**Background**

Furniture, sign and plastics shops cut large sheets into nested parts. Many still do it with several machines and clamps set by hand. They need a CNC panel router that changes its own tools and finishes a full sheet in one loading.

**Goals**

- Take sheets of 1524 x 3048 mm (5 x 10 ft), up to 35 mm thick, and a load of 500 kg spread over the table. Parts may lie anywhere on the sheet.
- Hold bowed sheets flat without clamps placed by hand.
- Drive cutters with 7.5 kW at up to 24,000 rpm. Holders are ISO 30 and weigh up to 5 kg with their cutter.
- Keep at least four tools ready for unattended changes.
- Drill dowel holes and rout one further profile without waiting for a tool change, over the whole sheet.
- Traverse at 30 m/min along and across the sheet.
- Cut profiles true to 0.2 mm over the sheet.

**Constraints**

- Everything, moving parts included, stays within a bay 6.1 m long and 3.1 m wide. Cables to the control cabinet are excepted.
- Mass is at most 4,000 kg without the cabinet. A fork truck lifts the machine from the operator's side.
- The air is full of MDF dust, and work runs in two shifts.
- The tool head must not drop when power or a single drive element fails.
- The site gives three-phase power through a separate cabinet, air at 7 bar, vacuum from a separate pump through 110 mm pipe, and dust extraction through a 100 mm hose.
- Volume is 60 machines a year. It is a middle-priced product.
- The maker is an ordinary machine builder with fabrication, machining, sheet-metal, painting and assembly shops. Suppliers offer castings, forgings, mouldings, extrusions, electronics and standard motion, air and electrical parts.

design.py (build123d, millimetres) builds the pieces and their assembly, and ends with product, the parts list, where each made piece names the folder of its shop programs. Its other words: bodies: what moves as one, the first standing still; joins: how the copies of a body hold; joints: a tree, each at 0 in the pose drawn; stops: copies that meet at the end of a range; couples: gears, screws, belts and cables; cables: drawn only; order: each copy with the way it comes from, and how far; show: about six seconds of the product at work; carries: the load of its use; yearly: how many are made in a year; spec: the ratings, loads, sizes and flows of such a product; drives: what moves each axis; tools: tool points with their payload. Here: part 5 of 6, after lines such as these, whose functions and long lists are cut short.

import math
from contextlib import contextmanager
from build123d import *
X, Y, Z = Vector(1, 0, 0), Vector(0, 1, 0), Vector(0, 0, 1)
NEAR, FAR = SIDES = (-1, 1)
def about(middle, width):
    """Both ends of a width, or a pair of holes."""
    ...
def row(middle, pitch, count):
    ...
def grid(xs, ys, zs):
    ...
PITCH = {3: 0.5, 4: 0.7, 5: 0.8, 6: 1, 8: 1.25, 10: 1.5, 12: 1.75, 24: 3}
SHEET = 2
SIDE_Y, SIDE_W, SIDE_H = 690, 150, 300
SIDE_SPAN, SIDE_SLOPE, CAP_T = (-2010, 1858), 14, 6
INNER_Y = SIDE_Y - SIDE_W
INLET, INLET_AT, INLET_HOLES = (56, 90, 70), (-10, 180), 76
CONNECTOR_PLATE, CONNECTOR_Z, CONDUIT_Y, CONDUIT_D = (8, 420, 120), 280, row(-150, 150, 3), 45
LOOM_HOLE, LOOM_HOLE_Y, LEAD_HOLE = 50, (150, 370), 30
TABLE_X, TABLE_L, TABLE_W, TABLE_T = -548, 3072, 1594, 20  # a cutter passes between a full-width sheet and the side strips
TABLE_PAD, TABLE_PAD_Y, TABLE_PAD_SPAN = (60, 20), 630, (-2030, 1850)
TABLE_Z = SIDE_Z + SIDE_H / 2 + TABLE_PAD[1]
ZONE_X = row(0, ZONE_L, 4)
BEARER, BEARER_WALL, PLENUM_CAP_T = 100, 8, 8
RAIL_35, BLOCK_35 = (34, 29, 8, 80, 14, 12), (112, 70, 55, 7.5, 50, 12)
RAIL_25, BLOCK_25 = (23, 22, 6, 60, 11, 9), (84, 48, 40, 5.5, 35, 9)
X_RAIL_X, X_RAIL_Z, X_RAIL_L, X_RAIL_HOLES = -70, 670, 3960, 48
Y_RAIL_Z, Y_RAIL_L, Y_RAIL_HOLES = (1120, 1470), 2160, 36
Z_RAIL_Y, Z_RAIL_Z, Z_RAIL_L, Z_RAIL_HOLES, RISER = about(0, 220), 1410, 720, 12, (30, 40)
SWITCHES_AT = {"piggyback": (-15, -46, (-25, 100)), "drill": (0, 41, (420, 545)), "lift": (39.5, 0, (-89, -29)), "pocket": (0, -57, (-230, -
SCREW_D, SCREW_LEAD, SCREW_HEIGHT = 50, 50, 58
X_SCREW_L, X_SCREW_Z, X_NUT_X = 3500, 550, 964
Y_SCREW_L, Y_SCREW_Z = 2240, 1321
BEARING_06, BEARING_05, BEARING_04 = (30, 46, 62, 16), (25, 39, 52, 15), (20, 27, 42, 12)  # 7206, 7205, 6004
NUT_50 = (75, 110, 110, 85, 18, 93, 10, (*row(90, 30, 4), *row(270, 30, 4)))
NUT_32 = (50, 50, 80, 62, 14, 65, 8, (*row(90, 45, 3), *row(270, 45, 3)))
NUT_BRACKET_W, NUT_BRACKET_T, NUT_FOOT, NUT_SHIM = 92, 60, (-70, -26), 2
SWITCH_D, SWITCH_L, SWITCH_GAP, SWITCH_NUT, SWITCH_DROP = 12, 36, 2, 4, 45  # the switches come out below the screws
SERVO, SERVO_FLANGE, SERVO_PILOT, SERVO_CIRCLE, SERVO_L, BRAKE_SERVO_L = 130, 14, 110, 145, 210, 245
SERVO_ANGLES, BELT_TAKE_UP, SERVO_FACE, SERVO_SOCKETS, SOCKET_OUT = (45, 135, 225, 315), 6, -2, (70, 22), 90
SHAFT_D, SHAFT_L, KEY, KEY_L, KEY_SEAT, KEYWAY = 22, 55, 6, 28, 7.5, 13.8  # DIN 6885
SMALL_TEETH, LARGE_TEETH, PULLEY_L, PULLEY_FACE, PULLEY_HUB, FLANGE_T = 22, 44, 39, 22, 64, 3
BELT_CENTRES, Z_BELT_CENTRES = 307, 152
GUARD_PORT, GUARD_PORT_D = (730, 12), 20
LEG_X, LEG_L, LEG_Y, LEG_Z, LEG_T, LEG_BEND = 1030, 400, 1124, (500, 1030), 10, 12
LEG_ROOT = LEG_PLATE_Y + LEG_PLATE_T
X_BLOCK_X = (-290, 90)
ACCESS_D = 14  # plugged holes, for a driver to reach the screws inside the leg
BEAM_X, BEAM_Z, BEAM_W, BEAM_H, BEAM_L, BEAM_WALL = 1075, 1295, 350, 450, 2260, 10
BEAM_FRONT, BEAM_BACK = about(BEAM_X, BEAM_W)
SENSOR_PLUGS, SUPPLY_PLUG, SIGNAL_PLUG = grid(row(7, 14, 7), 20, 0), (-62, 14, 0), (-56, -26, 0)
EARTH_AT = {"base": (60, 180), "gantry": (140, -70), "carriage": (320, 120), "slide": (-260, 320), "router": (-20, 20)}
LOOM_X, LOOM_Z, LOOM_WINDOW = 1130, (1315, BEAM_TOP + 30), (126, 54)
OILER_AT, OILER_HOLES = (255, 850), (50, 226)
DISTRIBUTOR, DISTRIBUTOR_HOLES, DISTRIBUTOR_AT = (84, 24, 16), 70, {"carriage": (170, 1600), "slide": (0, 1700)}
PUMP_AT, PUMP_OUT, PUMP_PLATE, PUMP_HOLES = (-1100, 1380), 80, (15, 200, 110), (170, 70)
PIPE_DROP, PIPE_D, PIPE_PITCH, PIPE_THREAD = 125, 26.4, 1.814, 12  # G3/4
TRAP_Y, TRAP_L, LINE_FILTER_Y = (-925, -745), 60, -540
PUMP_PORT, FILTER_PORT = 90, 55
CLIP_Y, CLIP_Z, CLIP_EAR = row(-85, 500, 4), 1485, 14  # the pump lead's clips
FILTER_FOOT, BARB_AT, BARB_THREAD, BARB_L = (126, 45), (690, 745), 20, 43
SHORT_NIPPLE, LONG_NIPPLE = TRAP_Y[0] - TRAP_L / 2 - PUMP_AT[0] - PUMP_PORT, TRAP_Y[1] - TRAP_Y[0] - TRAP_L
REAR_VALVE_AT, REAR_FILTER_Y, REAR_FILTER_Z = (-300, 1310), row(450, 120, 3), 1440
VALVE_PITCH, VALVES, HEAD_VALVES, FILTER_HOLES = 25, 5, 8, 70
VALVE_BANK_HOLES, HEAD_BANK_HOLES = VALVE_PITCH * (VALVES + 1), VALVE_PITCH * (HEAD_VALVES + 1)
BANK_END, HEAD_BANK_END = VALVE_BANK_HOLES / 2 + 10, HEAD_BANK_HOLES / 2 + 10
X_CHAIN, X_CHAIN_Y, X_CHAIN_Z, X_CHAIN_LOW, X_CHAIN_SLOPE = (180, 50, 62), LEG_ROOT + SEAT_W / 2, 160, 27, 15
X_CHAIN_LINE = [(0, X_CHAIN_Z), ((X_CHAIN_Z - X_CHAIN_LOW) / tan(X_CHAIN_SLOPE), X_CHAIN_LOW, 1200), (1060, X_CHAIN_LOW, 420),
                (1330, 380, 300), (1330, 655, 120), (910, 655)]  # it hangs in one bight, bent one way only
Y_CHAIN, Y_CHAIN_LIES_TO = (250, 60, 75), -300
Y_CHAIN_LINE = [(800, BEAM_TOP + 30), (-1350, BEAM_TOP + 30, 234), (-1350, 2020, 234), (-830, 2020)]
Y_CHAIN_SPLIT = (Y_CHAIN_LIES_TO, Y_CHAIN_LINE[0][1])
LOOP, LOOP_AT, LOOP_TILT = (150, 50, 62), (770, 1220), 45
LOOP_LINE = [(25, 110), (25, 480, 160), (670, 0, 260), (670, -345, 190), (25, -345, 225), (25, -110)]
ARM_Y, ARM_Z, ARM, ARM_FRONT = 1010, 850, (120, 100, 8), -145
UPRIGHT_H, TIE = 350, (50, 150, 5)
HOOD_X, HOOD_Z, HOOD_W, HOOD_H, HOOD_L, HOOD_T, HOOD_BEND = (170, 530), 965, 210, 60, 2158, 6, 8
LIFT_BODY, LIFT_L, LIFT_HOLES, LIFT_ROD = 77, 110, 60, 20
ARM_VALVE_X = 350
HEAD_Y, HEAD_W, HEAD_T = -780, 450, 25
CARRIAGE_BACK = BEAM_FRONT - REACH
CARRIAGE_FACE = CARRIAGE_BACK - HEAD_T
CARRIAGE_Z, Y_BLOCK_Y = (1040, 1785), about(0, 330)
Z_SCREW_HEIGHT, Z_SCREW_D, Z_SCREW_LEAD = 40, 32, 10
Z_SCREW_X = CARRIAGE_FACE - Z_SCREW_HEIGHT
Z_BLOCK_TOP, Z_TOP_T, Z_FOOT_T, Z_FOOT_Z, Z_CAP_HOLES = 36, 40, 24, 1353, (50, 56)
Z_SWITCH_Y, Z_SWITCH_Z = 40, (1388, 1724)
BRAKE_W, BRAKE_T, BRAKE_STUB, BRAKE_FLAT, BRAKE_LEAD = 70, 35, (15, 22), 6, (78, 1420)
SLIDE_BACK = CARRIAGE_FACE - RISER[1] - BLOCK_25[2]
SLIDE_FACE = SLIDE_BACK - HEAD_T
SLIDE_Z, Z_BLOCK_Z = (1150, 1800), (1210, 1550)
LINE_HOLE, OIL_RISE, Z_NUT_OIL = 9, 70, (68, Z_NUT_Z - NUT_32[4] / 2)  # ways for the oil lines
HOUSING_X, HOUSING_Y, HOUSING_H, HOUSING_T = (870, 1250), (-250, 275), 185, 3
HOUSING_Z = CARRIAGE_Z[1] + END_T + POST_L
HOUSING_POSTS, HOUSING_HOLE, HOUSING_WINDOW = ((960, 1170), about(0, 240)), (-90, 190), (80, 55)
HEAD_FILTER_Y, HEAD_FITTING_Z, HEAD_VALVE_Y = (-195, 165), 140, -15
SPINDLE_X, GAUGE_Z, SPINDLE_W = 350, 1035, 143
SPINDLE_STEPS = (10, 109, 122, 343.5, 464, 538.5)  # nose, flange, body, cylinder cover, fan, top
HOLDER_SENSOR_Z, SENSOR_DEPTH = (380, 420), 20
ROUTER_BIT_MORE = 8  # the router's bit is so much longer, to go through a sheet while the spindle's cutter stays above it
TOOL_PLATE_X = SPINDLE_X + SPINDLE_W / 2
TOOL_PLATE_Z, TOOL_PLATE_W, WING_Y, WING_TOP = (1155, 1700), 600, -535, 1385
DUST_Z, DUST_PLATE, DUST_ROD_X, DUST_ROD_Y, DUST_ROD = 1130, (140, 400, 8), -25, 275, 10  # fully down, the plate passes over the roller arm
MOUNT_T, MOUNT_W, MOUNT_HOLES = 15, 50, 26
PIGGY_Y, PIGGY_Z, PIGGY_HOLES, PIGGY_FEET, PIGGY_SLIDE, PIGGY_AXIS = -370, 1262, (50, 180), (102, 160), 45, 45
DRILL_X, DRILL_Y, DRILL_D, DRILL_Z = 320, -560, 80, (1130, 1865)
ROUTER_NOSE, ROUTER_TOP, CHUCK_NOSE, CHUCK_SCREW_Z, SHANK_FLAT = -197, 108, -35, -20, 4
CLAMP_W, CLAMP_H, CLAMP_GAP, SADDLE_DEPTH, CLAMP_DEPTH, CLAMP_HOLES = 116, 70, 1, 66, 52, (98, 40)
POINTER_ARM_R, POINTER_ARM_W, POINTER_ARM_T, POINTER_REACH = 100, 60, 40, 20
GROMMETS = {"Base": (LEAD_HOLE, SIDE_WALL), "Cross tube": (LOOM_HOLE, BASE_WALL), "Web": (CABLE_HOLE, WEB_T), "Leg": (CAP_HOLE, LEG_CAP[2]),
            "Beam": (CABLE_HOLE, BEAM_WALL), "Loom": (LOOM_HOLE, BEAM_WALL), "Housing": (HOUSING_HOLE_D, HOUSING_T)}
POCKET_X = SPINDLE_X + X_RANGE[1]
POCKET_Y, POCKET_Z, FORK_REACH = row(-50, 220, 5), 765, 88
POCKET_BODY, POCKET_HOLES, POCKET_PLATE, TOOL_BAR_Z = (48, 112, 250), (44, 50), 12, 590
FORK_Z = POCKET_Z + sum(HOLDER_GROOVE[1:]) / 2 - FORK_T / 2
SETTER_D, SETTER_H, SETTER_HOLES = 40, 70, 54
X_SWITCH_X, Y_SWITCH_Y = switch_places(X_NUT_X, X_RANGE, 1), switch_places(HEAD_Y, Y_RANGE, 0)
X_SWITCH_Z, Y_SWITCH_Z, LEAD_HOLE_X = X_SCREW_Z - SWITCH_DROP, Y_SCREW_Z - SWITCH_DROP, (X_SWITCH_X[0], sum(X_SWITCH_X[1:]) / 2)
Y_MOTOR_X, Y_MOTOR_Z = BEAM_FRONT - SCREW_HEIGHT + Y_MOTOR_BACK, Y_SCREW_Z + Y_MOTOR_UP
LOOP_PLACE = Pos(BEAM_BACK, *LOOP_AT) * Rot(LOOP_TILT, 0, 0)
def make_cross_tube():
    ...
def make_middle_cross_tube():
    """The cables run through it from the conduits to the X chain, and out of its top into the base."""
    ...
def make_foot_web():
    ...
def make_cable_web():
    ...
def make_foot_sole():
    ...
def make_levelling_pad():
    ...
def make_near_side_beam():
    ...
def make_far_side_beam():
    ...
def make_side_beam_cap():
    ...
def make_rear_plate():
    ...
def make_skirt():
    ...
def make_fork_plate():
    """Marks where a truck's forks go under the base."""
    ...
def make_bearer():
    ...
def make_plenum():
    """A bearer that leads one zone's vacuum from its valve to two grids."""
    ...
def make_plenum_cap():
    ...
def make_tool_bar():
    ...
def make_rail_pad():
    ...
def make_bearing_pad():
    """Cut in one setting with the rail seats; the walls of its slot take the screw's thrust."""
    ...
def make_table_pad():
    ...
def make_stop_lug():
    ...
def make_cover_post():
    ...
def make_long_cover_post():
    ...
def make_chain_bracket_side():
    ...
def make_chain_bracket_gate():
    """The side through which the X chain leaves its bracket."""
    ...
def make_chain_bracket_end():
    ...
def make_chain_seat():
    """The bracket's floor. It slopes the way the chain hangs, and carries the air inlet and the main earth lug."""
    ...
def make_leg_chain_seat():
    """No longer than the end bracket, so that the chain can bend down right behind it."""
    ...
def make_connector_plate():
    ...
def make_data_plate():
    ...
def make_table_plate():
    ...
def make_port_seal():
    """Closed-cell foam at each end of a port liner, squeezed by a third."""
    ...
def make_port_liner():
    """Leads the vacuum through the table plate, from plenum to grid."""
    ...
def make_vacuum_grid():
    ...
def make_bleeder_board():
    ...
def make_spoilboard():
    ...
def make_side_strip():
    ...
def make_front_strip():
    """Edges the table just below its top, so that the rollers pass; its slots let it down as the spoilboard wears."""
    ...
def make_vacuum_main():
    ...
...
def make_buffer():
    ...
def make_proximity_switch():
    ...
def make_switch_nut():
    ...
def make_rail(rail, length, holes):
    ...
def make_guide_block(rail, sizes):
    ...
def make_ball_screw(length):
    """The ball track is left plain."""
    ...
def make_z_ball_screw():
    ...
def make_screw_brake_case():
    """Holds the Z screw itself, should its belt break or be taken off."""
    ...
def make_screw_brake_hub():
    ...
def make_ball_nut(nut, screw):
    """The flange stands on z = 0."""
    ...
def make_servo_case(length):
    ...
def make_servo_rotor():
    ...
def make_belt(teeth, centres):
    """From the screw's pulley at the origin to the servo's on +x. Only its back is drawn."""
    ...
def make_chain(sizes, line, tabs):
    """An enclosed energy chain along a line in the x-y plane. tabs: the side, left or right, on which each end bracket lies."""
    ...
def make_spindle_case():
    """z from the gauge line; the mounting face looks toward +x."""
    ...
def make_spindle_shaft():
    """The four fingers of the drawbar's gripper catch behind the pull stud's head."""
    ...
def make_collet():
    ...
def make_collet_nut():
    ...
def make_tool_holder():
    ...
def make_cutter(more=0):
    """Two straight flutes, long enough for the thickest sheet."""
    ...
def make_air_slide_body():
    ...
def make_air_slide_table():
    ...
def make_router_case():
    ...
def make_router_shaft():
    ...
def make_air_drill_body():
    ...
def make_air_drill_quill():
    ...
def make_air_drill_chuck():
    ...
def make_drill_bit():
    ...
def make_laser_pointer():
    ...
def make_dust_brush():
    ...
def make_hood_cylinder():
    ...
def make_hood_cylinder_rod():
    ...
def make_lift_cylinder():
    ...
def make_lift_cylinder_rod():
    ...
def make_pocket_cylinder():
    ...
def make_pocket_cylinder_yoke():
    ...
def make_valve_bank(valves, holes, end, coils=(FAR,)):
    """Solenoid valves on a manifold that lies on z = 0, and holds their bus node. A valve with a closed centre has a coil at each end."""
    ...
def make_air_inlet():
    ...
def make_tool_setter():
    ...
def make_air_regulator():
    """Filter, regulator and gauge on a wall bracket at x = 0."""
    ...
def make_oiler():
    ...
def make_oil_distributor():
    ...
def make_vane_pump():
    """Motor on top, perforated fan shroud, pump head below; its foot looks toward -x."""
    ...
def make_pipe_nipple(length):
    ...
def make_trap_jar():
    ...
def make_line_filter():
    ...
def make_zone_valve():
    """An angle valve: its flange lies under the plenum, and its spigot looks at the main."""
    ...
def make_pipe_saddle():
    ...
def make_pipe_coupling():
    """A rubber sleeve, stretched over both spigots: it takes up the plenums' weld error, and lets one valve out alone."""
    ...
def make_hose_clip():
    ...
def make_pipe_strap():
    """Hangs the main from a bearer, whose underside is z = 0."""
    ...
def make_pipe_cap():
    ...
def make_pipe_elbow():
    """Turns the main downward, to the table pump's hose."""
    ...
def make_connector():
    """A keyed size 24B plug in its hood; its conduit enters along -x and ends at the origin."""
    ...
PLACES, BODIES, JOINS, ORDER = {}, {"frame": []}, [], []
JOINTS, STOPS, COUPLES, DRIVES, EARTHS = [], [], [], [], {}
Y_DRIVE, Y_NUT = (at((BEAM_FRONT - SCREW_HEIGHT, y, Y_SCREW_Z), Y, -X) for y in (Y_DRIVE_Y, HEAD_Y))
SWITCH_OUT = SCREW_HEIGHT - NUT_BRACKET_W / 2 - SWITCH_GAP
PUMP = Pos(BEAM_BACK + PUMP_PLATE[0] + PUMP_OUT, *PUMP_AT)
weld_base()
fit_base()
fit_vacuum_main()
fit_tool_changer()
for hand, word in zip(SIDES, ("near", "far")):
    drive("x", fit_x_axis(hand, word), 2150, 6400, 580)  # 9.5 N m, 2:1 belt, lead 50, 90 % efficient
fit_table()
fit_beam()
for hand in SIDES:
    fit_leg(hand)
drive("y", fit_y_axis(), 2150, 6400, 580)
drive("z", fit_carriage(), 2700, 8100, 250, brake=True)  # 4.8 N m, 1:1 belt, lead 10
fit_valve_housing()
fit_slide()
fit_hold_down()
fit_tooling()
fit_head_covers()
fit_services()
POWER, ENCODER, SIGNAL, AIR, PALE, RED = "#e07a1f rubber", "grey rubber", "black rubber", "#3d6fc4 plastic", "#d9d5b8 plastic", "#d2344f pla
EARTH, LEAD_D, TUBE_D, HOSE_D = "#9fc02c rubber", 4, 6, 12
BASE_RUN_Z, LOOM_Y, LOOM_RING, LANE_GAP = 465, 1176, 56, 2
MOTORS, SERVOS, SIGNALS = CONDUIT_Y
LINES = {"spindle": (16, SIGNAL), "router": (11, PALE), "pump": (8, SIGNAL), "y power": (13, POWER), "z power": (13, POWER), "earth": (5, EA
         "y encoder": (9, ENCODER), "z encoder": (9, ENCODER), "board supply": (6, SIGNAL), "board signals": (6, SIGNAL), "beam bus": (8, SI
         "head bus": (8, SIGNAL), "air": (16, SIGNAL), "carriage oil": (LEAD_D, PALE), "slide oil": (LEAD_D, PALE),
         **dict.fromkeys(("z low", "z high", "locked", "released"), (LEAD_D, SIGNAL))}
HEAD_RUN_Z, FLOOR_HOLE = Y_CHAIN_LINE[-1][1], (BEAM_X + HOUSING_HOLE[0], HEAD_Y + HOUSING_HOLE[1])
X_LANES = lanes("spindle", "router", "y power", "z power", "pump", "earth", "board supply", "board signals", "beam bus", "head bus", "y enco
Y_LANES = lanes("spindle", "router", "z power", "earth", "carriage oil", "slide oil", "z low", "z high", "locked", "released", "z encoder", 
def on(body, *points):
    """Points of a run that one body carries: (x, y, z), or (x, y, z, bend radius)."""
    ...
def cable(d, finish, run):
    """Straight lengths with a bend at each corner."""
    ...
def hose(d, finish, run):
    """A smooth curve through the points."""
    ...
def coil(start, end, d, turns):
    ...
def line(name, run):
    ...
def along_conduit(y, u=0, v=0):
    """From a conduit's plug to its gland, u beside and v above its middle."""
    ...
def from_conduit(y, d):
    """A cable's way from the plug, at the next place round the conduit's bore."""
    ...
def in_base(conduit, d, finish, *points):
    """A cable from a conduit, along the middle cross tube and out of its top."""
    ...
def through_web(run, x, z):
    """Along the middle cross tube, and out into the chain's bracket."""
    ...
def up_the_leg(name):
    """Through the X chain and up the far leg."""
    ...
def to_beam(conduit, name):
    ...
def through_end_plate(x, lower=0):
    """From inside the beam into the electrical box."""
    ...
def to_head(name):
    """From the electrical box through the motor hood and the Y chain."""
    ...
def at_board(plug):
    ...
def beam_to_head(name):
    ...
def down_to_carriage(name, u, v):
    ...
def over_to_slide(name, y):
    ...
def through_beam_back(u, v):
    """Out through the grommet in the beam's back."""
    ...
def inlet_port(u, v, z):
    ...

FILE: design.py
def wire_base():
    for side in SIDES:
        socket = side * (SIDE_Y + SCREW_HEIGHT - BELT_CENTRES - SOCKET_OUT)
        for d, finish, conduit, back in ((13, POWER, SERVOS, SERVO_SOCKETS[0]), (9, ENCODER, SIGNALS, SERVO_SOCKETS[1])):
            x = SIDE_SPAN[1] - SERVO_L + back
            in_base(conduit, d, finish, (1450, side * 150, X_SCREW_Z), (x, side * 150, X_SCREW_Z), (x, socket, X_SCREW_Z))
        for x, u in zip(X_SWITCH_X, (0, 5, -5)):
            hole, wall, z = LEAD_HOLE_X[x > 0] + u, side * (INNER_Y - 18), X_SWITCH_Z
            way = [(1500, wall, BASE_RUN_Z + u), (hole, wall, BASE_RUN_Z + u), (hole, wall, z)] if x > 0 else [(hole, side * 450, z)]
            in_base(SIGNALS, LEAD_D, SIGNAL, *way, (hole, side * (INNER_Y + 35), z), (x, side * (SIDE_Y - 55), z), (x, side * (SIDE_Y + SWITCH_OUT - SWITCH_L), z))
    for x in ZONE_X:
        x, z = TABLE_X + x + 80, TABLE_Z - BEARER - 48
        in_base(SIGNALS, LEAD_D, SIGNAL, (x, 220, X_SWITCH_Z), (x, 220, z), (x, 22, z))
    z = TABLE_Z + 20
    in_base(SIGNALS, LEAD_D, SIGNAL, (1260, 520, BASE_RUN_Z), (1260, 520, 700), (1090, 520, 700), (1090, 520, z), (1090, TABLE_PAD_Y, z), (POCKET_X + SETTER_D / 2, TABLE_PAD_Y, z))

    bank, z = POCKET_X + POCKET_BODY[0] / 2 + BEARER + 11, TOOL_BAR_Z + 20
    in_base(SIGNALS, 8, SIGNAL, (1300, 330, BASE_RUN_Z), (1300, 330, z), (bank, 200, z), (bank, BANK_END, z))
    y, z, side = LOOM_HOLE_Y[1], TOOL_BAR_Z - 20, -INLET[1] / 2
    cable(HOSE_D, AIR, on("frame", inlet_port(0, side, 58), inlet_port(0, side - 20, 58), (0, 1040, 205)) + through_web(on("frame", (0, y, 530)), 0, -7)[::-1]
          + on("frame", (400, y, 440), (bank, y, 440), (bank, y, z), (bank, BANK_END, z)))
    cable(6, SIGNAL, through_web(from_conduit(SIGNALS, 6), -8, 8) + on("frame", (-15, 1070, 215), inlet_port(-18, side - 15, 58), inlet_port(-18, side, 58)))
    top, (_, beside, (lower, _)) = FORK_Z - POCKET_PLATE, SWITCHES_AT["pocket"]
    for port, y in zip(row(0, VALVE_PITCH, VALVES), POCKET_Y):
        for u, v, z in zip(about(port, 10), about(y + FORK_REACH, 30), (416, 424)):
            cable(TUBE_D, AIR, on("frame", (bank, u, TOOL_BAR_Z - 40), (bank, u, z), (POCKET_X, v, z), (POCKET_X, v, top - POCKET_BODY[2])))
        v = y + FORK_REACH + beside
        cable(LEAD_D, SIGNAL, on("frame", (bank + 25, port, TOOL_BAR_Z - 50), (bank + 25, port, 405), (POCKET_X, v - 3, 405), (POCKET_X, v - 1.5, top + lower - 12)))

    for y in CONDUIT_Y:
        cable(CONDUIT_D, "#8d8f96 plastic", along_conduit(y))


def wire_gantry():
    for name, conduit, x, back in (("y power", SERVOS, 1112, SERVO_SOCKETS[0]), ("y encoder", SIGNALS, 1126, SERVO_SOCKETS[1])):
        socket, z = BEAM_L / 2 - SERVO_L + back, LOOM_Z[1] + 17
        line(name, to_beam(conduit, name) + through_end_plate(x, 17)
             + on("gantry", (x, LOOM_Y + 17, z), (x, 1100, z), (x, socket, Y_MOTOR_Z), (Y_MOTOR_X + SOCKET_OUT, socket, Y_MOTOR_Z)))
    for name, x, plug in (("board supply", 1176, SUPPLY_PLUG), ("board signals", 1166, SIGNAL_PLUG)):
        line(name, to_beam(SIGNALS, name) + through_end_plate(x, 17) + at_board(plug)[::-1])
    for y, x, plug in zip(Y_SWITCH_Y, row(1146, -6, 3), SENSOR_PLUGS):
        cable(LEAD_D, SIGNAL, on("gantry", (BEAM_FRONT - SWITCH_OUT + SWITCH_L, y, Y_SWITCH_Z), (x, y, Y_SWITCH_Z)) + through_end_plate(x, 17) + at_board(plug)[::-1])
    x, y, z = BEAM_BACK + 5.2, LOOP_AT[0] - 35, PUMP_AT[1] + 195
    line("pump", to_beam(MOTORS, "pump") + through_beam_back(-11, 11)
         + on("gantry", (x, y, 1400), (x, y, CLIP_Z), (x, -890, CLIP_Z), (PUMP.position.X, -940, z), (PUMP.position.X, PUMP_AT[0] + 105, z)))

    port, z, top = BEAM_BACK + 32, REAR_FILTER_Z, INLET[2]
    loop = [(*(LOOP_PLACE * Pos(u, v)).position, *radius) for u, v, *radius in [(-120, 0), (25, 0), *LOOP_LINE[1:-1], (25, -70), (130, -40)]]
    rise, lane = inlet_port(-12, 8, top + 110), X_CHAIN_Y + X_LANES["air"]
    line("air", on("frame", inlet_port(-12, 8, top), rise, (-230, rise.Y, rise.Z), (-230, lane, 285), (-58, lane, 285)) + up_the_leg("air")
         + on("gantry", *loop, (port, REAR_FILTER_Y[-1] + 110, z), (port, REAR_FILTER_Y[-1] + 27, z)))
    for left, right in zip(REAR_FILTER_Y, REAR_FILTER_Y[1:]):
        cable(*LINES["air"], on("gantry", (port, right - 27, z), (port, left + 27, z)))
    bank = (BEAM_BACK + 11, REAR_VALVE_AT[0] + BANK_END)
    hose(HOSE_D, PALE, on("gantry", (port, REAR_FILTER_Y[0] - 27, z), (port, 200, 1400), (port, 0, 1200), (bank[0], -150, 1280), (*bank, REAR_VALVE_AT[1] - 20)))
    y, z = LOOP_AT[0] - 15, LOOP_AT[1] - 2
    line("beam bus", to_beam(SIGNALS, "beam bus") + on("gantry", (1150, y, z), (1380, y, z), (1350, 200, 1230), (bank[0], -100, 1330), (*bank, REAR_VALVE_AT[1] + 20)))


def pipe_hold_down():
    under, wall = ARM_Z - ARM[1] / 2, ARM_Y + LIFT_BODY / 2
    from_bank = [[(BEAM_BACK + 55, REAR_VALVE_AT[0] + u, REAR_VALVE_AT[1]), (1360, -200 + u, 1300), (1400, 300, 1200 + u)] for u in (25, 0)]
    from_regulator = [(BEAM_BACK + 48, REAR_FILTER_Y[-1] + 27, REAR_FILTER_Z - 18), (1320, 640, 1380), (1400, 680, 1260)]
    for start, d, u, sag in zip((*from_bank, from_regulator), (16, HOSE_D, 10), (25, 0, 50), (0, 35, 18)):  # air to lift, the valves' lead in its sleeve, air to press
        hose(d, PALE, on("gantry", *start, (1400, 800, 1130 + u), (1340, 1110, 1040 + u), (1210, 1165, 900 + sag), (1100, 1160, 730 + sag), (915, 1155, 591 + sag),
                         (560, 1140, 547 + sag), (ARM_VALVE_X + u + 20, 1140, 680), (ARM_VALVE_X + u, ARM_Y + 50, under - 40)))
    beside, _, (lower, _) = SWITCHES_AT["lift"]
    for x, side in zip(HOOD_X, SIDES):
        for u, inlet in ((4, under - 12), (11, under - 100)):  # down and up, to the far and the near cylinder
            port, z, run = ARM_VALVE_X + side * (43 + u), under - 48, 1105 + side * u
            cable(TUBE_D, PALE, on("gantry", (port, ARM_Y + 50, under - 30), (port, 1125, under - 30), (port, 1125, 600, 50), (x, 1125, 600, 50), (x, 1125, inlet), (x, wall, inlet)))
            tie, top = ARM_FRONT + ARM[1] / 2 + side * u, ARM_Z + ARM[1] / 2 + UPRIGHT_H
            cable(TUBE_D, PALE, on("gantry", (port, ARM_Y + 50, z), (port, run, z), (tie, run, z, 80), (tie, run, top + 15), (tie, 900, top + 15), (tie, 800, top),
                                   (tie, -800, top), (tie, -900, top + 15), (tie, -run, top + 15), (tie, -run, inlet, 80), (x, -1085, inlet), (x, -wall, inlet)))
        switch, port = x + beside + 1.5, ARM_VALVE_X + side * 50
        cable(LEAD_D, SIGNAL, on("gantry", (switch, ARM_Y, under + lower - 12), (switch, ARM_Y, 665), (port, ARM_Y, 665), (port, ARM_Y, under - 55)))
    x, z = PUMP.position.X, PUMP_AT[1] - PIPE_DROP  # through the nozzle the pump draws dust off the near rail
    hose(24, "#c9a45c plastic", on("gantry", (x, LINE_FILTER_Y + FILTER_PORT, z), (x + 40, -400, z + 60), (x + 80, -500, z + 150), (x + 90, -760, z + 40), (1410, -930, 1030),
                                   (1380, -1080, 850), (1300, -1210, 730), (1060, -1190, 615), (848, -1170, 580), (710, -1090, 640),
                                   *[(BARB_AT[0], -LEG_ROOT - u, BARB_AT[1]) for u in (BARB_L + 50, BARB_L)]))


def pipe_oil():
    """A valve of the beam's bank strokes each oiler. Each feeds its leg's nut and blocks, and the far one the head's two distributors."""
    def oil(body, *points):
        cable(LEAD_D, PALE, on(body, *points))

    x, (foot, top), under = LEG_X + OILER_AT[0], about(OILER_AT[1], OILER_HOLES[1] - 16), BEAM_Z - BEAM_H / 2 - 8
    front, rear = (LEG_X + u + BLOCK_35[0] / 2 for u in X_BLOCK_X)
    for side in SIDES:
        port, y, screw = REAR_VALVE_AT[0] + side * 2 * VALVE_PITCH, side * (LEG_ROOT + 17), side * (SIDE_Y + SCREW_HEIGHT)
        cable(TUBE_D, PALE, on("gantry", (BEAM_BACK + 40, port, REAR_VALVE_AT[1] - 50), (BEAM_BACK + 40, port, under), (BEAM_BACK - 15, port + side * 60, under),
                               (BEAM_BACK - 15, side * 760, under), (x - 15, side * 880, under), (x - 15, side * 880, top)))
        flange, z = X_NUT_X - (NUT_BRACKET_T + NUT_50[4]) / 2, X_RAIL_Z + 25
        oil("gantry", (x - 12, y, foot), (x - 12, y, 458), (flange, screw, 458), (flange, screw, X_SCREW_Z - NUT_50[2] / 2))
        oil("gantry", (x, y, foot), (x, y, z), (x + 60, y, z), (x + 60, screw, z), (rear, screw, z))
        oil("gantry", (x + 12, y, foot), (x + 12, y, z + 22), (x + 60, y, z + 22), (x + 60, screw, z + 22), (front + 90, screw, z + 22), (front + 40, screw, z), (front, screw, z))

    feeds = {body: on("gantry", (x + u, 915, top), (x + u, 915, 1080)) + through_beam_back(11 + u / 4 - 3, u / 4 - 14)[::-1] + beam_to_head(body + " oil")
             for body, u in (("carriage", 5), ("slide", 20))}
    x, (y, z), edge = CARRIAGE_BACK + 8, DISTRIBUTOR_AT["carriage"], DISTRIBUTOR[1] / 2
    y += HEAD_Y
    line("carriage oil", feeds["carriage"] + down_to_carriage("carriage oil", 0, 24) + on("carriage", (x, y, 1700), (x, y, z + edge)))
    ports = iter(row(y, 10, 5))
    for run, side, level in ((58, NEAR, Y_RAIL_Z[1]), (64, NEAR, Y_RAIL_Z[0]), (86, FAR, Y_RAIL_Z[0]), (92, FAR, Y_RAIL_Z[1])):
        port, cap = next(ports), HEAD_Y + side * (Y_BLOCK_Y[1] - BLOCK_25[0] / 2)
        oil("carriage", (x, port, z - edge), (x, port, z - 35), (x, HEAD_Y + run, 1515), (x, HEAD_Y + run, level), (x, cap, level))
    port, nut = next(ports), (Y_NUT * Pos(12, 1 - NUT_50[2] / 2, (NUT_BRACKET_T + NUT_50[4]) / 2)).position
    oil("carriage", (x, port, z - edge), (x, port, z - 35), (x, HEAD_Y + 110, 1515), (x, HEAD_Y + 110, 1340), (x, nut.Y, 1290), (x, nut.Y, nut.Z - 22), nut - Z * 22, nut)

    x, (y, z), behind = SLIDE_FACE - 13, DISTRIBUTOR_AT["slide"], SLIDE_BACK + 12
    y += HEAD_Y
    line("slide oil", feeds["slide"] + over_to_slide("slide oil", y + 40) + on("slide", (x, y, 1920, 60), (x, y, z + edge)))
    for side, rail in zip(SIDES, Z_RAIL_Y):
        for level, port, run in zip(Z_BLOCK_Z, (10, 20), (80, 110)):
            hole = (HEAD_Y + rail, level + OIL_RISE)
            oil("slide", (x, y + side * port, z - edge), (x, y + side * port, z - 55 + port), (x, HEAD_Y + side * run, z - 55 + port), (x, *hole), (behind, *hole),
                (behind, hole[0], level + BLOCK_25[0] / 2))
    hole = (HEAD_Y + Z_NUT_OIL[0], Z_NUT_OIL[1])
    oil("slide", (x, y, z - edge), (x, y, 1600), (x, *hole), (Z_SCREW_X, *hole), (Z_SCREW_X, HEAD_Y + NUT_32[2] / 2, hole[1]))


def wire_head():
    gland, box_top = SPINDLE_X - SPINDLE_W / 2 - 24, GAUGE_Z + SPINDLE_STEPS[3]
    line("spindle", to_beam(MOTORS, "spindle") + beam_to_head("spindle") + over_to_slide("spindle", HEAD_Y) + on("slide", (gland, HEAD_Y, 1900, 100), (gland, HEAD_Y, box_top + 28)))
    router = (TOOL_PLATE_X - PIGGY_SLIDE - PIGGY_AXIS, HEAD_Y + PIGGY_Y)
    line("router", to_beam(MOTORS, "router") + beam_to_head("router") + over_to_slide("router", HEAD_Y - 30)
         + on("slide", (500, -1120, 1900, 100), (500, -1130, 1440, 50)) + on("piggyback", (*router, 1520, 40), (*router, PIGGY_Z + ROUTER_TOP)))
    motor, (power, encoder) = Z_SCREW_X + Z_BELT_CENTRES, (CARRIAGE_Z[1] - BRAKE_SERVO_L + back for back in SERVO_SOCKETS)
    for name, conduit, u, z in (("z power", SERVOS, 14, power), ("z encoder", SIGNALS, -14, encoder)):
        line(name, to_beam(conduit, name) + beam_to_head(name) + down_to_carriage(name, u, -u)
             + on("carriage", (motor, FLOOR_HOLE[1] - u, 1750), (motor, FLOOR_HOLE[1] - u, z), (motor, HEAD_Y + SOCKET_OUT, z)))
    y, z, brake = HEAD_Y + BRAKE_LEAD[0], BRAKE_LEAD[1], Z_FOOT_Z - Z_FOOT_T - BRAKE_T / 2
    cable(LEAD_D, SIGNAL, on("carriage", (motor - 14, y, power), (CARRIAGE_BACK + 13, y, power), (CARRIAGE_BACK + 13, y, z), (CARRIAGE_FACE - 15, y, z),
                             (CARRIAGE_FACE - 15, y, brake), (CARRIAGE_FACE - 15, HEAD_Y + BRAKE_W / 2, brake)))
    for z, name, u, plug in zip(Z_SWITCH_Z, ("z low", "z high"), (-14, 14), SENSOR_PLUGS[3:]):
        x, y = CARRIAGE_BACK + 4, HEAD_Y + 100 + u / 4
        line(name, at_board(plug) + to_head(name) + down_to_carriage(name, u, u)
             + on("carriage", (x, FLOOR_HOLE[1] + u, 1750), (x, y, 1750), (x, y, z), (x + 2.5, HEAD_Y + Z_SWITCH_Y + SWITCH_D / 2, z)))
    for z, name, u, plug in zip(HOLDER_SENSOR_Z, ("locked", "released"), (6, 0), SENSOR_PLUGS[5:]):
        tail, z = HEAD_Y - SPINDLE_W / 2 + SENSOR_DEPTH - SWITCH_L, GAUGE_Z + z
        line(name, at_board(plug) + to_head(name) + over_to_slide(name, HEAD_Y - 45 - u)
             + on("slide", (SPINDLE_X, tail - 25 - u, 1900, 100), (SPINDLE_X, tail - 25 - u, z), (SPINDLE_X, tail, z)))

    y, z, bank, lane = HEAD_Y + HEAD_VALVE_Y, HOUSING_Z + HEAD_FITTING_Z, HOUSING_X[1] + 11, LOOM_X + Y_LANES["head bus"]
    hole_y, hole_z = HEAD_Y + HOUSING_WINDOW[0], HOUSING_Z + HOUSING_WINDOW[1]
    line("head bus", to_beam(SIGNALS, "head bus") + beam_to_head("head bus")
         + on("carriage", (lane, hole_y - 40, HEAD_RUN_Z), (lane, hole_y - 8, hole_z + 6), (bank + 30, hole_y - 8, hole_z + 6), (bank + 30, hole_y - 8, z - 50)))
    rod, hood_top, drill = SPINDLE_X + DUST_ROD_X, TOOL_PLATE_Z[1] + MOUNT_T + 178, (DRILL_X + DRILL_D / 2, HEAD_Y + DRILL_Y)
    pointer = (DRILL_X + 28, drill[1] - CLAMP_DEPTH - POINTER_REACH - POINTER_ARM_R, 1310)
    fitting, fitting_z = SPINDLE_X - SPINDLE_W / 2 - 5, GAUGE_Z + SPINDLE_STEPS[4] - 43
    tubes = [[(480, v, hood_top), (400, v, w), (rod + 17, v, w)] for v in about(HEAD_Y, 2 * DUST_ROD_Y) for w in (hood_top - 5, hood_top - 160)]  # hood down and up
    tubes += [[(fitting, v, 1900, 100), (fitting, v, fitting_z)] for v in row(HEAD_Y, 20, 3)]  # tool release, purge and taper air
    tubes += [[(470, v + 10, 1900, 80), (406, v, 1500), (406, v, PIGGY_Z + 120)] for v in about(router[1], 20)]  # piggyback down and up
    tubes += [[(520, -1200, 1860, 150), (450, drill[1], 1730), (*drill, 1730)]]  # the drill's feed
    leads = [[(500, -1220, 1860, 150), (400, drill[1], 1500), (400, *pointer[1:]), pointer]]  # the pointer's, from the bus node's spare output
    for name, origin in (("piggyback", Vector(TOOL_PLATE_X, router[1] - 1.5, PIGGY_Z)), ("drill", Vector(DRILL_X, drill[1] + 1.5, DRILL_Z[0]))):
        u, v, (_, upper) = SWITCHES_AT[name]
        switch = origin + Vector(u, v, upper + 12)
        leads += [[(480, -1190, 1880, 80), switch + Z * 90, switch]]
    for k, points in enumerate(tubes + leads):
        port, v, w = y - 100 + 10 * k, hole_y - 21 + 7 * (k // 2), hole_z - 6 - 8 * (k % 2)
        cable(TUBE_D if k < len(tubes) else LEAD_D, PALE, on("carriage", (bank, port, z - 40), (bank, port, w), (bank + 60, port, w), (bank + 60, v, w),
                                                             (1100, v, w), (HOUSING_X[0], v, w + 48)) + on("slide", *points))
    port, v, w = y - VALVE_PITCH / 2, hole_y + 12, hole_z + 10
    cable(HOSE_D, PALE, on("carriage", (bank + 44, port, z - 20), (bank + 85, port, z - 20), (bank + 85, v, w), (1100, v, w), (HOUSING_X[0], v, w + 48))
          + on("slide", (520, -1200, 1885, 150), (450, drill[1], 1755), (*drill, 1755)))  # the drill's motor, 850 l/min
    for side, u in zip(SIDES, HEAD_FILTER_Y):
        cable(HOSE_D, PALE, on("carriage", (bank + 3, HEAD_Y + u - side * 27, z), (bank + 3, y + side * HEAD_BANK_END, z)))

    inlets = [(HOUSING_X[1] + 32, HEAD_Y + u + side * 27, z) for side, u in zip(SIDES, HEAD_FILTER_Y)]
    turns = coil((1390, 130, 1260), (1390, -760, 1680), 110, 11)
    hose(HOSE_D, RED, on("gantry", (BEAM_BACK + 32, REAR_FILTER_Y[0] - 27, REAR_FILTER_Z - 15), (1310, 230, 1370), *turns[:-12])
         + on("carriage", *turns[-12:], (1370, -780, 1850), (1385, -560, 1950), (1300, -540, z - 10), inlets[1]))
    turns = coil((1450, -360, 1130), (1450, -640, 1440), 100, 5)
    hose(HOSE_D, RED, on("gantry", (BEAM_BACK + 40, REAR_VALVE_AT[0], REAR_VALVE_AT[1] - 50), (1320, -290, 1150), *turns)
         + on("carriage", (1400, -850, 1720), (1340, -1050, 1900), (1290, -1050, z - 10), inlets[0]))


def wire_earth():
    base, gantry, carriage, slide_lug, router = (EARTHS[name] for name in EARTH_AT)
    over, from_lug = (slide_lug.X, slide_lug.Y), on("frame", base, base - Y * 35, base + Vector(0, -35, 85))
    for run in (through_web(from_conduit(MOTORS, 5), 8, 8) + from_lug[::-1],
                from_lug + on("frame", (-60, 1030, 205)) + up_the_leg("earth") + through_end_plate(1184, 17) + on("gantry", gantry + Z * 25, gantry),
                on("gantry", gantry, gantry + Z * 120, (LOOM_X + Y_LANES["earth"], LOOM_Y, 1450)) + to_head("earth") + down_to_carriage("earth", 0, 0)[:-1]
                + on("carriage", (*FLOOR_HOLE, HOUSING_Z - 30), carriage + Y * 30, carriage),
                on("carriage", carriage, carriage + Y * 20, (960, -618, 1840), (HOUSING_X[0] - 60, -618, 1860), (HOUSING_X[0] - 90, -740, HEAD_RUN_Z))
                + on("slide", (*over, 1900, 80), slide_lug),
                on("slide", slide_lug, slide_lug + Z * 50, (slide_lug.X, -1110, 1440), (slide_lug.X - 30, -1120, 1540)) + on("piggyback", router + Vector(40, 0, 100), router + X * 40, router)):
        line("earth", run)


wire_earth()
wire_base()
wire_gantry()
pipe_hold_down()
pipe_oil()
wire_head()


def copies(name, piece):
    return [place * piece for place in PLACES[name]]


if __name__ == "__main__":
    assembly = Compound(children=[
        *copies("Cross tube", make_cross_tube()),  # Cross tube
        *copies("Middle cross tube", make_middle_cross_tube()),  # Middle cross tube
        *copies("Foot web", make_foot_web()),  # Foot web
        *copies("Foot sole", make_foot_sole()),  # Foot sole
        *copies("Cable web", make_cable_web()),  # Cable web
        *copies("Connector plate", make_connector_plate()),  # Connector plate
        *copies("Near side beam", make_near_side_beam()),  # Near side beam
        *copies("Far side beam", make_far_side_beam()),  # Far side beam
        *copies("Tool bar", make_tool_bar()),  # Tool bar
        *copies("Bearer", make_bearer()),  # Bearer
        *copies("Plenum", make_plenum()),  # Plenum
        *copies("Plenum cap", make_plenum_cap()),  # Plenum cap
        *copies("Rear plate", make_rear_plate()),  # Rear plate
        *copies("Cover post", make_cover_post()),  # Cover post
        *copies("Side beam cap", make_side_beam_cap()),  # Side beam cap
        *copies("Table pad", make_table_pad()),  # Table pad
        *copies("Rail pad", make_rail_pad()),  # Rail pad
        *copies("Bearing pad", make_bearing_pad()),  # Bearing pad
        *copies("Stop lug", make_stop_lug()),  # Stop lug
        *copies("Skirt", make_skirt()),  # Skirt
        *copies("Fork plate", make_fork_plate()),  # Fork plate
        *copies("Chain bracket side", make_chain_bracket_side()),  # Chain bracket side
        *copies("Chain bracket gate", make_chain_bracket_gate()),  # Chain bracket gate
        *copies("Chain bracket end", make_chain_bracket_end()),  # Chain bracket end
        *copies("Chain seat", make_chain_seat()),  # Chain seat
        *copies("Levelling screw", make_levelling_screw()),  # Levelling screw
        *copies("Nut M24", make_nut(24)),  # Nut M24
        *copies("Levelling pad", make_levelling_pad()),  # Levelling pad
        *copies("Connector", make_connector()),  # Connector
        *copies("Signal connector", make_connector()),  # Signal connector
        *copies("Cap screw M5x12", make_cap_screw(5, 12)),  # Cap screw M5x12
        *copies("Cable gland", make_cable_gland()),  # Cable gland
        *copies("Base grommet", make_grommet(*GROMMETS["Base"])),  # Base grommet
        *copies("Cross tube grommet", make_grommet(*GROMMETS["Cross tube"])),  # Cross tube grommet
        *copies("Web grommet", make_grommet(*GROMMETS["Web"])),  # Web grommet
        *copies("Earth lug", make_earth_lug()),  # Earth lug
        *copies("Cap screw M6x8", make_cap_screw(6, 8)),  # Cap screw M6x8
        *copies("Air inlet", make_air_inlet()),  # Air inlet
        *copies("Zone valve", make_zone_valve()),  # Zone valve
        *copies("Cap screw M6x16", make_cap_screw(6, 16)),  # Cap screw M6x16
        *copies("Vacuum main", make_vacuum_main()),  # Vacuum main
        *copies("Pipe cap", make_pipe_cap()),  # Pipe cap
        *copies("Pipe elbow", make_pipe_elbow()),  # Pipe elbow
        *copies("Pipe saddle", make_pipe_saddle()),  # Pipe saddle
        *copies("Pipe coupling", make_pipe_coupling()),  # Pipe coupling
        *copies("Hose clip", make_hose_clip()),  # Hose clip
        *copies("Pipe strap", make_pipe_strap()),  # Pipe strap
        *copies("Pocket cylinder", make_pocket_cylinder()),  # Pocket cylinder
        *copies("Pocket cylinder yoke", make_pocket_cylinder_yoke()),  # Pocket cylinder yoke
        *copies("Cap screw M6x55", make_cap_screw(6, 55)),  # Cap screw M6x55
        *copies("Tool fork", make_tool_fork()),  # Tool fork
        *copies("Tool holder", make_tool_holder()),  # Tool holder
        *copies("Collet", make_collet()),  # Collet
        *copies("Collet nut", make_collet_nut()),  # Collet nut
        *copies("Cutter", make_cutter()),  # Cutter
        *copies("Washer M6", make_washer(6)),  # Washer M6
        *copies("Cap screw M6x20", make_cap_screw(6, 20)),  # Cap screw M6x20
        *copies("Valve bank", make_valve_bank(VALVES, VALVE_BANK_HOLES, BANK_END)),  # Valve bank
        *copies("Cap screw M6x30", make_cap_screw(6, 30)),  # Cap screw M6x30
        *copies("Tool setter", make_tool_setter()),  # Tool setter
        *copies("X rail", make_rail(RAIL_35, X_RAIL_L, X_RAIL_HOLES)),  # X rail
        *copies("Cap screw M8x30", make_cap_screw(8, 30)),  # Cap screw M8x30
        *copies("Proximity switch", make_proximity_switch()),  # Proximity switch
        *copies("Switch nut", make_switch_nut()),  # Switch nut
        *copies("Buffer", make_buffer()),  # Buffer
        *copies("X ball screw", make_ball_screw(X_SCREW_L)),  # X ball screw
        *copies("Ball nut", make_ball_nut(NUT_50, SCREW_D)),  # Ball nut
        *copies("Nut bracket", make_nut_bracket()),  # Nut bracket
        *copies("Far nut bracket", make_far_nut_bracket()),  # Far nut bracket
        *copies("X buffer", make_x_buffer()),  # X buffer
        *copies("Cap screw M10x35", make_cap_screw(10, 35)),  # Cap screw M10x35
        *copies("Bearing block", make_bearing_block()),  # Bearing block
        *copies("Bearing 7206 inner ring", make_inner_ring(BEARING_06)),  # Bearing 7206 inner ring
        *copies("Bearing 7206 outer ring", make_outer_ring(BEARING_06)),  # Bearing 7206 outer ring
        *copies("Locknut KMK6", make_locknut(BEARING_06[0], 45)),  # Locknut KMK6
        *copies("Bearing spacer", make_bearing_spacer()),  # Bearing spacer
        *copies("Bearing cap", make_bearing_cap()),  # Bearing cap
        *copies("Cap screw M10x100", make_cap_screw(10, 100)),  # Cap screw M10x100
        *copies("Servo case", make_servo_case(SERVO_L)),  # Servo case
        *copies("Servo rotor", make_servo_rotor()),  # Servo rotor
        *copies("Washer M8", make_washer(8)),  # Washer M8
        *copies("Cap screw M8x40", make_cap_screw(8, 40)),  # Cap screw M8x40
        *copies("Lock nut M8", make_lock_nut(8)),  # Lock nut M8
        *copies("Key", make_key()),  # Key
        *copies("Small pulley", make_small_pulley()),  # Small pulley
        *copies("Set screw M6x20", make_set_screw(6, 20)),  # Set screw M6x20
        *copies("Large pulley", make_large_pulley()),  # Large pulley
        *copies("Belt", make_belt(LARGE_TEETH, BELT_CENTRES)),  # Belt
        *copies("Pulley flange", make_pulley_flange()),  # Pulley flange
        *copies("X screw cover", make_x_screw_cover()),  # X screw cover
        *copies("Mirrored X screw cover", make_mirrored_x_screw_cover()),  # Mirrored X screw cover
        *copies("Cover bung", make_blind_grommet(GUARD_PORT_D, SHEET)),  # Cover bung
        *copies("Button screw M5x12", make_button_screw(5, 12)),  # Button screw M5x12
        *copies("Near pulley box", make_near_pulley_box()),  # Near pulley box
        *copies("Guide block 35", make_guide_block(RAIL_35, BLOCK_35)),  # Guide block 35
        *copies("Far pulley box", make_far_pulley_box()),  # Far pulley box
        *copies("Table plate", make_table_plate()),  # Table plate
        *copies("Countersunk screw M8x35", make_countersunk_screw(8, 35)),  # Countersunk screw M8x35
        *copies("Port seal", make_port_seal()),  # Port seal
        *copies("Port liner", make_port_liner()),  # Port liner
        *copies("Vacuum grid", make_vacuum_grid()),  # Vacuum grid
        *copies("Bleeder board", make_bleeder_board()),  # Bleeder board
        *copies("Spoilboard", make_spoilboard()),  # Spoilboard
        *copies("Side strip", make_side_strip()),  # Side strip
        *copies("Countersunk screw M6x60", make_countersunk_screw(6, 60)),  # Countersunk screw M6x60
        *copies("Front strip", make_front_strip()),  # Front strip
        *copies("Button screw M6x16", make_button_screw(6, 16)),  # Button screw M6x16
        *copies("Data plate", make_data_plate()),  # Data plate
        *copies("Belt cover", make_belt_cover()),  # Belt cover
        *copies("Button screw M6x12", make_button_screw(6, 12)),  # Button screw M6x12
        *copies("Rear deck", make_rear_deck()),  # Rear deck
        *copies("Block spacer", make_block_spacer()),  # Block spacer
        *copies("Nut shim", make_nut_shim()),  # Nut shim
        *copies("Leg plate", make_leg_plate()),  # Leg plate
        *copies("Far leg plate", make_far_leg_plate()),  # Far leg plate
        *copies("Near leg", make_near_leg()),  # Near leg
        *copies("Leg cap", make_leg_cap()),  # Leg cap
        *copies("Leg grommet", make_grommet(*GROMMETS["Leg"])),  # Leg grommet
        *copies("Cap screw M8x90", make_cap_screw(8, 90)),  # Cap screw M8x90
        *copies("Cap screw M10x40", make_cap_screw(10, 40)),  # Cap screw M10x40
        *copies("Leg bung", make_blind_grommet(ACCESS_D, LEG_T)),  # Leg bung
        *copies("Oiler", make_oiler()),  # Oiler
        *copies("Leg chain seat", make_leg_chain_seat()),  # Leg chain seat
        *copies("Far leg", make_far_leg()),  # Far leg
        *copies("Beam", make_beam()),  # Beam
        *copies("Diaphragm", make_diaphragm()),  # Diaphragm
        *copies("Beam pad", make_beam_pad()),  # Beam pad
        *copies("Beam grommet", make_grommet(*GROMMETS["Beam"])),  # Beam grommet

        *copies("Rail seat", make_rail_seat()),  # Rail seat
        *copies("Y rail pad", make_y_rail_pad()),  # Y rail pad
        *copies("Near end plate", make_near_end_plate()),  # Near end plate
        *copies("Far end plate", make_far_end_plate()),  # Far end plate
        *copies("Long cover post", make_long_cover_post()),  # Long cover post
        *copies("Pump plate", make_pump_plate()),  # Pump plate
        *copies("Service post", make_service_post()),  # Service post
        *copies("Cap screw M12x35", make_cap_screw(12, 35)),  # Cap screw M12x35
        *copies("Dowel 10x36", make_dowel(10, 36)),  # Dowel 10x36
        *copies("Y rail", make_rail(RAIL_25, Y_RAIL_L, Y_RAIL_HOLES)),  # Y rail
        *copies("Guide block 25", make_guide_block(RAIL_25, BLOCK_25)),  # Guide block 25
        *copies("Y ball screw", make_ball_screw(Y_SCREW_L)),  # Y ball screw
        *copies("Y nut bracket", make_y_nut_bracket()),  # Y nut bracket
        *copies("Finger guard", make_finger_guard()),  # Finger guard
        *copies("Y screw cover", make_y_screw_cover()),  # Y screw cover
        *copies("Carriage plate", make_carriage_plate()),  # Carriage plate
        *copies("Oil distributor", make_oil_distributor()),  # Oil distributor
        *copies("Cap screw M6x25", make_cap_screw(6, 25)),  # Cap screw M6x25
        *copies("Cap screw M10x30", make_cap_screw(10, 30)),  # Cap screw M10x30
        *copies("Rail riser", make_rail_riser()),  # Rail riser
        *copies("Z rail", make_rail(RAIL_25, Z_RAIL_L, Z_RAIL_HOLES)),  # Z rail
        *copies("Cap screw M6x70", make_cap_screw(6, 70)),  # Cap screw M6x70
        *copies("Z ball screw", make_z_ball_screw()),  # Z ball screw
        *copies("Z ball nut", make_ball_nut(NUT_32, Z_SCREW_D)),  # Z ball nut
        *copies("Z nut block", make_z_nut_block()),  # Z nut block
        *copies("Z buffer", make_z_buffer()),  # Z buffer
        *copies("Z top block", make_z_top_block()),  # Z top block
        *copies("Z foot block", make_z_foot_block()),  # Z foot block
        *copies("Bearing 7205 inner ring", make_inner_ring(BEARING_05)),  # Bearing 7205 inner ring
        *copies("Bearing 7205 outer ring", make_outer_ring(BEARING_05)),  # Bearing 7205 outer ring
        *copies("Locknut KMK5", make_locknut(BEARING_05[0], 38)),  # Locknut KMK5
        *copies("Bearing 6004 inner ring", make_inner_ring(BEARING_04)),  # Bearing 6004 inner ring
        *copies("Bearing 6004 outer ring", make_outer_ring(BEARING_04)),  # Bearing 6004 outer ring
        *copies("Screw brake case", make_screw_brake_case()),  # Screw brake case
        *copies("Screw brake hub", make_screw_brake_hub()),  # Screw brake hub
        *copies("Cap screw M6x45", make_cap_screw(6, 45)),  # Cap screw M6x45
        *copies("Cap screw M10x80", make_cap_screw(10, 80)),  # Cap screw M10x80
        *copies("Z motor plate", make_z_motor_plate()),  # Z motor plate
        *copies("Brake servo case", make_servo_case(BRAKE_SERVO_L)),  # Brake servo case
        *copies("Brake servo rotor", make_servo_rotor()),  # Brake servo rotor
        *copies("Z belt", make_belt(SMALL_TEETH, Z_BELT_CENTRES)),  # Z belt
        *copies("Z belt guard", make_z_belt_guard()),  # Z belt guard
        *copies("Valve housing", make_valve_housing()),  # Valve housing
        *copies("Housing grommet", make_grommet(*GROMMETS["Housing"])),  # Housing grommet
        *copies("Air regulator", make_air_regulator()),  # Air regulator
        *copies("Roller regulator", make_air_regulator()),  # Roller regulator
        *copies("Head valve bank", make_valve_bank(HEAD_VALVES, HEAD_BANK_HOLES, HEAD_BANK_END)),  # Head valve bank
        *copies("Button screw M5x16", make_button_screw(5, 16)),  # Button screw M5x16
        *copies("Lock nut M5", make_lock_nut(5)),  # Lock nut M5
        *copies("Cap screw M6x35", make_cap_screw(6, 35)),  # Cap screw M6x35
        *copies("Lock nut M6", make_lock_nut(6)),  # Lock nut M6
        *copies("Chain stand", make_chain_stand()),  # Chain stand
        *copies("Slide plate", make_slide_plate()),  # Slide plate
        *copies("Cheek", make_cheek()),  # Cheek
        *copies("Dowel 8x30", make_dowel(8, 30)),  # Dowel 8x30
        *copies("Cap screw M8x45", make_cap_screw(8, 45)),  # Cap screw M8x45
        *copies("Tie beam", make_tie_beam()),  # Tie beam
        *copies("Upright", make_upright()),  # Upright
        *copies("Tube cap", make_tube_cap()),  # Tube cap
        *copies("Roller arm", make_roller_arm()),  # Roller arm
        *copies("Arm flange", make_arm_flange()),  # Arm flange
        *copies("Guide bush", make_guide_bush()),  # Guide bush
        *copies("Roller valve bank", make_valve_bank(VALVES, VALVE_BANK_HOLES, BANK_END, SIDES)),  # Roller valve bank
        *copies("Roller hood", make_roller_hood()),  # Roller hood
        *copies("Roller hanger", make_roller_hanger()),  # Roller hanger
        *copies("Hood end", make_hood_end()),  # Hood end
        *copies("Hood pad", make_hood_pad()),  # Hood pad
        *copies("Wheel lug", make_wheel_lug()),  # Wheel lug
        *copies("Wheel tie", make_wheel_tie()),  # Wheel tie
        *copies("Pivot pin", make_pivot_pin()),  # Pivot pin
        *copies("Wheel arm", make_wheel_arm()),  # Wheel arm
        *copies("Roller tube", make_roller_tube()),  # Roller tube
        *copies("Wheel", make_wheel()),  # Wheel
        *copies("Roller plug", make_roller_plug()),  # Roller plug
        *copies("Stub axle", make_stub_axle()),  # Stub axle
        *copies("Cap screw M10x25", make_cap_screw(10, 25)),  # Cap screw M10x25
        *copies("Roller sleeve", make_roller_sleeve()),  # Roller sleeve
        *copies("Guide pin", make_guide_pin()),  # Guide pin
        *copies("Lift cylinder", make_lift_cylinder()),  # Lift cylinder
        *copies("Lift cylinder rod", make_lift_cylinder_rod()),  # Lift cylinder rod
        *copies("Cap screw M6x120", make_cap_screw(6, 120)),  # Cap screw M6x120
        *copies("Button screw M10x35", make_button_screw(10, 35)),  # Button screw M10x35
        *copies("Set screw M10x60", make_set_screw(10, 60)),  # Set screw M10x60
        *copies("Nut M10", make_nut(10)),  # Nut M10
        *copies("Spindle case", make_spindle_case()),  # Spindle case
        *copies("Spindle shaft", make_spindle_shaft()),  # Spindle shaft
        *copies("T nut", make_t_nut()),  # T nut
        *copies("Tool plate", make_tool_plate()),  # Tool plate
        *copies("Dowel 8x20", make_dowel(8, 20)),  # Dowel 8x20
        *copies("Cap screw M8x35", make_cap_screw(8, 35)),  # Cap screw M8x35
        *copies("Dust plate", make_dust_plate()),  # Dust plate
        *copies("Dust duct", make_dust_duct()),  # Dust duct
        *copies("Dust brush", make_dust_brush()),  # Dust brush
        *copies("Cap screw M4x16", make_cap_screw(4, 16)),  # Cap screw M4x16
        *copies("Duct guide", make_duct_guide()),  # Duct guide
        *copies("Rod guide", make_rod_guide()),  # Rod guide
        *copies("Cap screw M6x40", make_cap_screw(6, 40)),  # Cap screw M6x40
        *copies("Cylinder mount", make_cylinder_mount()),  # Cylinder mount
        *copies("Hood cylinder", make_hood_cylinder()),  # Hood cylinder
        *copies("Hood cylinder rod", make_hood_cylinder_rod()),  # Hood cylinder rod
        *copies("Air slide body", make_air_slide_body()),  # Air slide body
        *copies("Air slide table", make_air_slide_table()),  # Air slide table
        *copies("Router case", make_router_case()),  # Router case
        *copies("Router shaft", make_router_shaft()),  # Router shaft
        *copies("Router bit", make_cutter(ROUTER_BIT_MORE)),  # Router bit
        *copies("Drill shelf", make_drill_shelf()),  # Drill shelf
        *copies("Drill saddle", make_drill_saddle()),  # Drill saddle
        *copies("Air drill body", make_air_drill_body()),  # Air drill body
        *copies("Air drill quill", make_air_drill_quill()),  # Air drill quill
        *copies("Air drill chuck", make_air_drill_chuck()),  # Air drill chuck
        *copies("Drill bit", make_drill_bit()),  # Drill bit
        *copies("Set screw M5x10", make_set_screw(5, 10)),  # Set screw M5x10
        *copies("Drill clamp", make_drill_clamp()),  # Drill clamp
        *copies("Pointer arm", make_pointer_arm()),  # Pointer arm
        *copies("Laser pointer", make_laser_pointer()),  # Laser pointer
        *copies("Spindle cover", make_spindle_cover()),  # Spindle cover
        *copies("Side cover", make_side_cover()),  # Side cover
        *copies("Standoff", make_standoff()),  # Standoff
        *copies("Interface board", make_interface_board()),  # Interface board
        *copies("Cap screw M3x6", make_cap_screw(3, 6)),  # Cap screw M3x6
        *copies("Window grommet", make_window_grommet()),  # Window grommet
        *copies("Near end cover", make_near_end_cover()),  # Near end cover
        *copies("Electrical box", make_electrical_box()),  # Electrical box
        *copies("Box pull", make_box_pull()),  # Box pull
        *copies("Motor hood", make_motor_hood()),  # Motor hood
        *copies("Vane pump", make_vane_pump()),  # Vane pump
        *copies("Short nipple", make_pipe_nipple(SHORT_NIPPLE)),  # Short nipple
        *copies("Trap jar", make_trap_jar()),  # Trap jar
        *copies("Long nipple", make_pipe_nipple(LONG_NIPPLE)),  # Long nipple
        *copies("Line filter", make_line_filter()),  # Line filter
        *copies("Cap screw M8x20", make_cap_screw(8, 20)),  # Cap screw M8x20
        *copies("Hose barb", make_hose_barb()),  # Hose barb
        *copies("Rail nozzle", make_rail_nozzle()),  # Rail nozzle
        *copies("Loom grommet", make_grommet(*GROMMETS["Loom"])),  # Loom grommet
        *copies("Cable clip", make_cable_clip()),  # Cable clip
        *copies("X chain", make_chain(X_CHAIN, X_CHAIN_LINE, (-1, 1))),  # X chain
        *copies("Y chain tail", make_chain(Y_CHAIN, [Y_CHAIN_LINE[0], Y_CHAIN_SPLIT], (1, 0))),  # Y chain tail
        *copies("Y chain", make_chain(Y_CHAIN, [Y_CHAIN_SPLIT, *Y_CHAIN_LINE[1:]], (0, -1))),  # Y chain
        *copies("Service loop", make_chain(LOOP, LOOP_LINE, (1, 1))),  # Service loop
    ])

STEEL, SHEET_STEEL, ALUMINIUM = "mild steel S235", "steel DC01", "aluminium 6061-T6"
WHITE, YELLOW, BLACK, GREY = "#eeeeea paint", "#e2d62c paint", "#1d1d20 paint", "#8b9099 paint"
MADE = {
    (STEEL, WHITE): [
        "Cross tube", "Middle cross tube", "Foot web", "Cable web", "Foot sole", "Connector plate", "Near side beam", "Far side beam", "Side beam cap",
        "Tool bar", "Bearer", "Plenum", "Plenum cap", "Rear plate", "Cover post", "Long cover post", "Table pad", "Rail pad", "Bearing pad", "Stop lug", "Skirt",
        "Chain bracket side", "Chain bracket gate", "Chain bracket end", "Chain seat", "Leg plate", "Far leg plate", "Leg chain seat", "Near leg", "Far leg", "Leg cap",
        "Beam", "Diaphragm", "Beam pad", "Rail seat", "Y rail pad", "Near end plate", "Far end plate", "Pump plate", "Service post",
        "Tie beam", "Upright", "Tube cap", "Roller arm", "Arm flange", "Roller hood", "Roller hanger", "Hood pad", "Hood end", "Wheel lug", "Wheel arm", "Wheel tie"],
    (STEEL, YELLOW): ["Fork plate"],
    (STEEL, BLACK): ["Z motor plate"],
    (STEEL, "blackened steel"): ["Bearing block", "Bearing spacer", "Bearing cap", "Nut bracket", "Far nut bracket", "Y nut bracket", "Nut shim", "Block spacer",
                                 "Z top block", "Z foot block", "Z nut block"],
    (STEEL, "steel"): ["Roller tube"],
    (STEEL, "zinc steel"): ["Levelling pad", "Pulley flange"],
    (SHEET_STEEL, WHITE): ["Belt cover", "Rear deck", "Y screw cover", "Near end cover", "Electrical box", "Finger guard", "Motor hood", "Spindle cover", "Side cover"],
    (SHEET_STEEL, YELLOW): ["X screw cover", "Mirrored X screw cover", "Near pulley box", "Far pulley box"],
    (SHEET_STEEL, BLACK): ["Z belt guard", "Valve housing", "Chain stand"],
    ("steel C45", "blackened steel"): ["Stub axle", "Pivot pin", "Small pulley", "Large pulley"],
    ("hardened shaft steel", "steel"): ["Guide pin"],
    ("phosphor bronze", "bronze"): ["Guide bush"],
    (ALUMINIUM, "aluminium"): ["Table plate", "Side strip", "Front strip", "Roller plug", "Rail riser", "Cylinder mount",
                               "Dust plate", "Dust duct", "Drill shelf"],
    (ALUMINIUM, "black anodised aluminium"): ["Carriage plate", "Slide plate", "Tool plate"],
    (ALUMINIUM, "dark grey anodised aluminium"): ["Cheek", "Data plate"],
    (ALUMINIUM, YELLOW): ["Drill saddle", "Drill clamp", "Pointer arm"],
    ("phenolic laminate", "#9a9ca2 plastic"): ["Vacuum grid"],
    ("MDF", "MDF"): ["Bleeder board", "Spoilboard"],
    ("PVC", "grey plastic"): ["Vacuum main", "Port liner"],
    ("foam", "black rubber"): ["Port seal"],
    ("acetal (POM)", "white plastic"): ["Tool fork", "Rod guide", "Duct guide"],
    ("TPU", "#f2d258 plastic"): ["Wheel", "X buffer", "Z buffer"],
    ("rubber NBR", "black rubber"): ["Roller sleeve"],
    ("FR4", "green plastic"): ["Interface board"],
}


def threads(d, points, along, depth, male=False, pitch=None):
    return [{"male": male, "d": d, "pitch": pitch or PITCH[d], "from": p, "to": tuple(Vector(p) + along * depth)} for p in points]


def bought(name, finish, material, grams=None, tapped=None):
    return {"bought": name, "finish": finish, "material": material, **({"grams": grams} if grams else {}), **({"threads": tapped} if tapped else {})}


def guide_block(name, rail, sizes, grams):
    return bought(name, "steel", "steel", grams, threads(rail[2], grid(about(0, sizes[4]), about(0, sizes[4]), sizes[2]), -Z, sizes[5]))


def pipe_threads(ends, male):
    return [thread for y, way in ends for thread in threads(PIPE_D, [(0, y, 0)], Y * way, PIPE_THREAD + (0 if male else 6), male, PIPE_PITCH)]


STANDARDS = {"Cap screw": "ISO4762", "Button screw": "ISO7380", "Countersunk screw": "ISO10642", "Set screw": "ISO4026", "Nut": "ISO4032",
             "Lock nut": "ISO7040", "Washer": "ISO7089", "Dowel": "ISO2338"}
GUIDE_35, GUIDE_25 = "linear guide size 35, profile rail with preloaded ball blocks", "linear guide size 25, profile rail with preloaded ball blocks"
SCREW_50, SCREW_32 = "ball screw 50 x 50 with preloaded flanged nut", "ball screw 32 x 10 with preloaded flanged nut"
SERVO_2KW = "servo motor 400 V 2 kW, 9.5 Nm, 130 flange, with encoder"
SERVO_1KW = "servo motor 400 V 1 kW, 4.8 Nm, 130 flange, with encoder and 24 V spring brake"
SPINDLE = "spindle motor 380 V 7.5 kW, 24000 rpm, ISO 30 with drawbar, fan and holder sensors"
ROUTER = "router motor 380 V 2.2 kW, 18000 rpm, with ER32 chuck"
AIR_DRILL = "self-feed air drill: vane motor and spring-return feed cylinder, 125 stroke, with two position switches"
AIR_SLIDE = "air cylinder with guided table, 32 x 125, with an end lock that holds it up without air, and two position switches"
HOOD_CYLINDER = "air cylinder ISO 6432, 25 x 100, extended rod with female thread"
LIFT_CYLINDER, POCKET_CYLINDER = "compact air cylinder 63 x 60, with two position switches", "guided air cylinder 32 x 200, with two position switches"
SCREW_BRAKE = "spring-applied holding brake 4 Nm, 24 V 15 W"
SHAFT_END = threads(6, [(0, 0, SHAFT_L)], -Z, 16)
